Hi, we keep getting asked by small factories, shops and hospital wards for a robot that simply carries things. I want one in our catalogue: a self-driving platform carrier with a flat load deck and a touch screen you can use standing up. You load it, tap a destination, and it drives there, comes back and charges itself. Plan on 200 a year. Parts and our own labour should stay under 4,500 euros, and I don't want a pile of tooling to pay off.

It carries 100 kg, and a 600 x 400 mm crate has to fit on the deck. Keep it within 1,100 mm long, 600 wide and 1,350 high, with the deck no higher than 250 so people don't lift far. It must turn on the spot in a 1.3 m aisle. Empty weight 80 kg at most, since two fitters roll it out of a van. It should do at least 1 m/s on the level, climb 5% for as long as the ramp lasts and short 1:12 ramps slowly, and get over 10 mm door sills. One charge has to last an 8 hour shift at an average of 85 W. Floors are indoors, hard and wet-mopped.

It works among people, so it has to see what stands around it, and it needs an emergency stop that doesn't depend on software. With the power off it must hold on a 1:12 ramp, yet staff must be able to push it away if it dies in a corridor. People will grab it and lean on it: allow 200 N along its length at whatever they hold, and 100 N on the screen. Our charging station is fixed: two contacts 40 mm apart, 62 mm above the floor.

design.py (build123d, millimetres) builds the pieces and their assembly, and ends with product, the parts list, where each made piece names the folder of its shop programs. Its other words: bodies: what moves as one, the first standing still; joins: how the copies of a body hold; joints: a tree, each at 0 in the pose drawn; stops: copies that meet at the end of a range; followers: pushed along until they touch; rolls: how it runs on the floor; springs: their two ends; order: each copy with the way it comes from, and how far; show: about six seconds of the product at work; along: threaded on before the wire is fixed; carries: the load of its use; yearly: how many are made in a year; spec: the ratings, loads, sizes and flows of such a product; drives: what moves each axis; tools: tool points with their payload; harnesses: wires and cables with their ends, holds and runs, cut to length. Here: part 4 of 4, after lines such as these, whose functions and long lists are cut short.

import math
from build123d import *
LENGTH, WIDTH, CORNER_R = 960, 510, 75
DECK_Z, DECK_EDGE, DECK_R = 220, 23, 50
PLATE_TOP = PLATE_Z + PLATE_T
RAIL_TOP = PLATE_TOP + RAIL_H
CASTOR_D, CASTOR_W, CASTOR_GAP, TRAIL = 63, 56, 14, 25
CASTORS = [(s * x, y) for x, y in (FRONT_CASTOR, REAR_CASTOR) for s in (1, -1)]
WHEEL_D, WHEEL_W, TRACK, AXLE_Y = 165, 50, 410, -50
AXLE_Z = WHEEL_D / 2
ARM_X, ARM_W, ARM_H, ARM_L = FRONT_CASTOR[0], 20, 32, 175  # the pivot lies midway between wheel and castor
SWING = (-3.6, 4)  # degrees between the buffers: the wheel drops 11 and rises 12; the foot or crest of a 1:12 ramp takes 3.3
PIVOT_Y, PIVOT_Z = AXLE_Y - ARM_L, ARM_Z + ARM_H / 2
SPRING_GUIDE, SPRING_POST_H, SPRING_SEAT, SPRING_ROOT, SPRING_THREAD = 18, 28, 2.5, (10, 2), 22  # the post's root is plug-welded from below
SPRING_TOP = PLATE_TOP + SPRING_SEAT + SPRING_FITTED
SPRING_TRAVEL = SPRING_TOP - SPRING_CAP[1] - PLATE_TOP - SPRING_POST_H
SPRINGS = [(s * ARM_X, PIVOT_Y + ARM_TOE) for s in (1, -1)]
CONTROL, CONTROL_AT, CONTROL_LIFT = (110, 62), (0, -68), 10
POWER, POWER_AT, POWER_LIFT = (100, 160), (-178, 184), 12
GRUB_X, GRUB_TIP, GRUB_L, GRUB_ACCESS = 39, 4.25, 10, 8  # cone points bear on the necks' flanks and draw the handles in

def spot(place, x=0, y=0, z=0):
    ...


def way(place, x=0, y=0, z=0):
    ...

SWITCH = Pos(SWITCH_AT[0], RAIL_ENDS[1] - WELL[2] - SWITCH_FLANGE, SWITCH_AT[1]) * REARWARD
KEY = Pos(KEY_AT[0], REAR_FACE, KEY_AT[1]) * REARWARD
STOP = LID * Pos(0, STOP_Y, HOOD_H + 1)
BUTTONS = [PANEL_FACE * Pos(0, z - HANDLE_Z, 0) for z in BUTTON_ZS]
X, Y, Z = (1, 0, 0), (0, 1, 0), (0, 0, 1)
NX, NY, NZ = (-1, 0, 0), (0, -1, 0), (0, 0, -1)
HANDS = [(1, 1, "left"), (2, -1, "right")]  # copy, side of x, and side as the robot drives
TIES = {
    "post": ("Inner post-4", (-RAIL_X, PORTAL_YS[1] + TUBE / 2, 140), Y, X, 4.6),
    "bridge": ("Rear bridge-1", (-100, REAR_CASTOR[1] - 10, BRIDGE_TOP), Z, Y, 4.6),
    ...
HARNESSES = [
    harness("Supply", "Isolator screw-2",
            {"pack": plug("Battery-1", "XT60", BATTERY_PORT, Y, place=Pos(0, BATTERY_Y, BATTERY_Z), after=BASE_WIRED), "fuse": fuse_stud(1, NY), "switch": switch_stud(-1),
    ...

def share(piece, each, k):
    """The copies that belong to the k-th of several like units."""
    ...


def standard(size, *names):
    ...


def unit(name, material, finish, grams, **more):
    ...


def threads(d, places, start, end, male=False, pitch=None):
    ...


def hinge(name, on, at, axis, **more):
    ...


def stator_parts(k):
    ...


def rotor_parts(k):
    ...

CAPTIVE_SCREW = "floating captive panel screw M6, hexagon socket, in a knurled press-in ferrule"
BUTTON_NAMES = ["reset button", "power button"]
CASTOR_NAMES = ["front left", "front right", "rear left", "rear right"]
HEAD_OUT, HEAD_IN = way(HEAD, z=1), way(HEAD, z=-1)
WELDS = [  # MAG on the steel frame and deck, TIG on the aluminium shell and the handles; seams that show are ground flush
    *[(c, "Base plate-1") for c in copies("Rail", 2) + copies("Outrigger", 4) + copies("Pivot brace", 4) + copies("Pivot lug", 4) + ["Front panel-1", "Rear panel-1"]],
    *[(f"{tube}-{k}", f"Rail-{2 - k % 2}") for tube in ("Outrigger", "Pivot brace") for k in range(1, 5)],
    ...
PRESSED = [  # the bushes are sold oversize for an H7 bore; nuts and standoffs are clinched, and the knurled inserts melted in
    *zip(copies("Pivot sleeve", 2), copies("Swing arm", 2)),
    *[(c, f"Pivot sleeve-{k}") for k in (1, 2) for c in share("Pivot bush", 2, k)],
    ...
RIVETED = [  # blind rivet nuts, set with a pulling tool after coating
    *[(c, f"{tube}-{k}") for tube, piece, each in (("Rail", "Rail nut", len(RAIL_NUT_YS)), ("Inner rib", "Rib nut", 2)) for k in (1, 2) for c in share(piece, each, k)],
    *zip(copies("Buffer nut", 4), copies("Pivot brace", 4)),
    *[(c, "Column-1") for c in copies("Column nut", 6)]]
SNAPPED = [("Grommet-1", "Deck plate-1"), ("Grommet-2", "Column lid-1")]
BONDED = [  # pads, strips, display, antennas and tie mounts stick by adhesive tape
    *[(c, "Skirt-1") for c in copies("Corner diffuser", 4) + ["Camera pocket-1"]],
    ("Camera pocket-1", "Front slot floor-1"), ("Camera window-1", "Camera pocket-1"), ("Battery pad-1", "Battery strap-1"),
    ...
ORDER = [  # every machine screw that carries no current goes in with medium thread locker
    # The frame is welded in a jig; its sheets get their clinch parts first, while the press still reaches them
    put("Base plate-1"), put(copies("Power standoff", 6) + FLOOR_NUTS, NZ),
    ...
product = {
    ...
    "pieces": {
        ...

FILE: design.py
        "Deck screw": unit(CAPTIVE_SCREW, "zinc steel", "zinc steel", 5, threads=threads(6, [(0, 0)], 0, -13, True)),
        "Deck screw ferrule": unit(CAPTIVE_SCREW, "zinc steel", "zinc steel", 4),
        "Handle screw": unit("cone-point set screw ISO 4027 M6 x 10", "steel", "blackened steel", 1.5, threads=threads(6, [(0, 0)], 0, -GRUB_L, True)),
        "Lead clip": unit("nylon P-clip 7 mm, 10 wide, M4, black", "pa6", "black plastic", 0.7, flexible=True),
        "Tie mount": unit("self-adhesive cable tie mount 19 x 19", "pa6", "white plastic", 1),
        "Grommet": unit("rubber grommet for a 30 mm hole, 30 x 24, 2 mm panel", "rubber", "black rubber", 4.22, flexible=True),
        **{name: unit("blind rivet nut M4, countersunk head, sheet 1.5-3.5, steel", "zinc steel", "zinc steel", 1.1, threads=threads(4, [(0, 0)], -5.5, -10))
           for name in ("Rail nut", "Rib nut", "Column nut", "Buffer nut")},
        **standard("ISO7380 M3x8", "Board screw", "Sensor screw", "Bezel screw", "Inlet screw"),
        **standard("ISO7380 M4x8", "Strap screw", "Drive screw", "Floor screw", "Holder screw", "Block screw", "Bracket screw", "Housing screw", "Door screw", "Cap screw"),
        **standard("ISO7380 M4x10", "Clip screw", "Isolator screw", "Well screw", "Shell screw"),
        **standard("ISO7380 M4x12", "Tray screw", "Rail screw", "Cover screw", "Panel screw", "Mount screw", "Buffer screw"),
        **standard("ISO10642 M4x20", "Contact screw"),
        **standard("ISO4762 M6x12", "Castor screw"),
        **standard("ISO4762 M6x25", "Shoe screw"),
        **standard("ISO4762 M6x50", "Preload screw"),
        **standard("ISO4762 M8x25", "Lid screw"),
        **standard("ISO4762 M8x30", "Axle screw", "Column screw"),
        **standard("TAPPING 2.9x9.5", "Diffuser screw", "Boss screw"),
        **standard("ISO4032 M4", "Contact nut"),
        **standard("CLINCH M4", "Strap nut", "Drive nut", "Shell nut", "Bridge nut", "Floor nut", "Door nut"),
        **standard(f"STANDOFF M3x{CONTROL_LIFT}", "Control standoff"),
        **standard(f"STANDOFF M3x{POWER_LIFT}", "Power standoff"),
        **standard("INSERT M3x4", "Bezel insert"),
        **standard("INSERT M4x6", "Mount insert", "Well insert"),
    },
    "bodies": {
        "chassis": ["Base plate-1"],
        **{f"{side} arm": [*[f"{piece}-{k}" for piece in ("Swing arm", "Pivot sleeve", "Axle cap", "Lead clip", "Clip screw", "Castor shoe", "Castor plate")],
                           *share("Pivot bush", 2, k), *share("Axle screw", 2, k), *share("Shoe screw", 2, k), *share("Castor screw", 4, k), *stator_parts(k),
                           *[f"Tie mount-{n}" for n, tie in enumerate(TIES.values(), 1) if tie[0] == f"Swing arm-{k}"]] for k, _, side in HANDS},
        **{f"{side} wheel": rotor_parts(k) for k, _, side in HANDS},
        **{f"{side} spring cap": [f"Spring cap-{k}"] for k, _, side in HANDS},
        **{f"{name} swivel": [f"Castor fork-{k}"] for k, name in enumerate(CASTOR_NAMES, 1)},
        **{f"{name} castor": [f"Castor wheels-{k}"] for k, name in enumerate(CASTOR_NAMES, 1)},
        **{name: [f"Button-{k}"] for k, name in enumerate(BUTTON_NAMES, 1)},
        "stop button": ["Stop head-1"], "main switch": ["Main switch knob-1"], "release switch": ["Release switch lock-1"],
    },
    "joins": [[a, b, how] for pairs, how in ((WELDS, "weld"), (PRESSED, "press"), (RIVETED, "crimp"), (SNAPPED, "snap"), (BONDED, "glue")) for a, b in pairs],
    "joints": [
        *[hinge(f"{side} arm", "chassis", (s * ARM_X, PIVOT_Y, PIVOT_Z), X, range=SWING) for _, s, side in HANDS],
        *[hinge(f"{side} wheel", f"{side} arm", (s * TRACK / 2, AXLE_Y, AXLE_Z), X) for _, s, side in HANDS],
        *[{"name": f"{side} spring cap", "type": "slide", "on": "chassis", "moves": f"{side} spring cap", "at": (*SPRINGS[k - 1], SPRING_TOP), "axis": NZ, "range": [0, SPRING_TRAVEL]}
          for k, _, side in HANDS],
        *[hinge(f"{name} swivel", on, (x, y, RAIL_TOP - 10), Z) for name, on, (x, y) in zip(CASTOR_NAMES, ("left arm", "right arm", "chassis", "chassis"), CASTORS)],
        *[hinge(f"{name} castor", f"{name} swivel", (x, y - TRAIL, CASTOR_D / 2), X) for name, (x, y) in zip(CASTOR_NAMES, CASTORS)],
        *[{"name": name, "type": "slide", "on": "chassis", "moves": name, "at": spot(place), "axis": way(place, z=-1), "range": [0, travel]}
          for name, place, travel in (("stop button", STOP, 5), *[(name, place, 2.5) for name, place in zip(BUTTON_NAMES, BUTTONS)])],
        hinge("main switch", "chassis", spot(SWITCH), Y, range=[0, 90]),
        hinge("release switch", "chassis", spot(KEY), Y, range=[0, 90]),
    ],
    "stops": [{"joint": f"{side} arm", "at": at, "between": [f"Swing arm-{k}", f"Bump buffer-{n}"]} for k, _, side in HANDS for at, n in zip(SWING, (k + 2, k))],
    "followers": [{"joint": f"{side} spring cap", "between": [f"Spring cap-{k}", f"Swing arm-{k}"], "toward": -1} for k, _, side in HANDS],
    "springs": [{"copy": f"Pitch spring-{k}", "from": ["chassis", (*SPRINGS[k - 1], PLATE_TOP + SPRING_SEAT)], "to": [f"{side} spring cap", (*SPRINGS[k - 1], SPRING_TOP)]}
                for k, _, side in HANDS],
    # The rear castors stay down under a forward pull of 205 N at the handles' top, 85 kg beside the column, or 100 kg against the column braked at 3.2 m/s2
    # Each tyre carries 140 N empty and 270 N loaded, and then passes 13 N m at a friction of 0.6; at the foot of a 1:12 ramp it needs a friction of 0.5 empty, 0.35 loaded
    "drives": [{"joint": f"{side} wheel", "by": [f"Hub stator-{k}", f"Hub magnets-{k}"], "rated": 6, "peak": 17, "speed": 900, "brake": True} for k, _, side in HANDS],
    "tools": [{"on": "Deck plate-1", "at": (0, 50, DECK_Z), "payload_kg": 100}],
    "rolls": {"along": NY, "wheels": [[f"{side} wheel", f"Tyre-{k}"] for k, _, side in HANDS] + [[f"{name} castor", f"Castor wheels-{k}"] for k, name in enumerate(CASTOR_NAMES, 1)]},
    "carries": [{"on": ["Deck plate-1"], "newtons": 1000}],
    "harnesses": HARNESSES,
    "order": ORDER,
    "show": [
        {"move": {"power button": 2.5}, "seconds": 0.3},
        {"move": {"power button": 0}, "light": True, "seconds": 0.3},
        {"move": {"reset button": 2.5}, "seconds": 0.3},
        {"move": {"reset button": 0}, "seconds": 0.3},
        {"move": {"roll": -250}, "seconds": 1.2},
        {"move": {f"{name} swivel": 180 for name in CASTOR_NAMES}, "seconds": 0.7},
        {"move": {"roll": 500}, "seconds": 2.2},
        {"move": {"stop button": 5}, "seconds": 0.5},
    ],
    "spec": {
        "grams": 64000,
        "size": [LENGTH, WIDTH, 1200], "volts": 25.6, "watts": 85, "run_hours": 8,
        "loads": [{"on": "Handle-1", "newtons": 200, "way": Y}, {"on": "Head bezel-1", "newtons": 100, "way": HEAD_IN}],
        "mates": [["Head back-1", "VESA 75"]],
    },
}
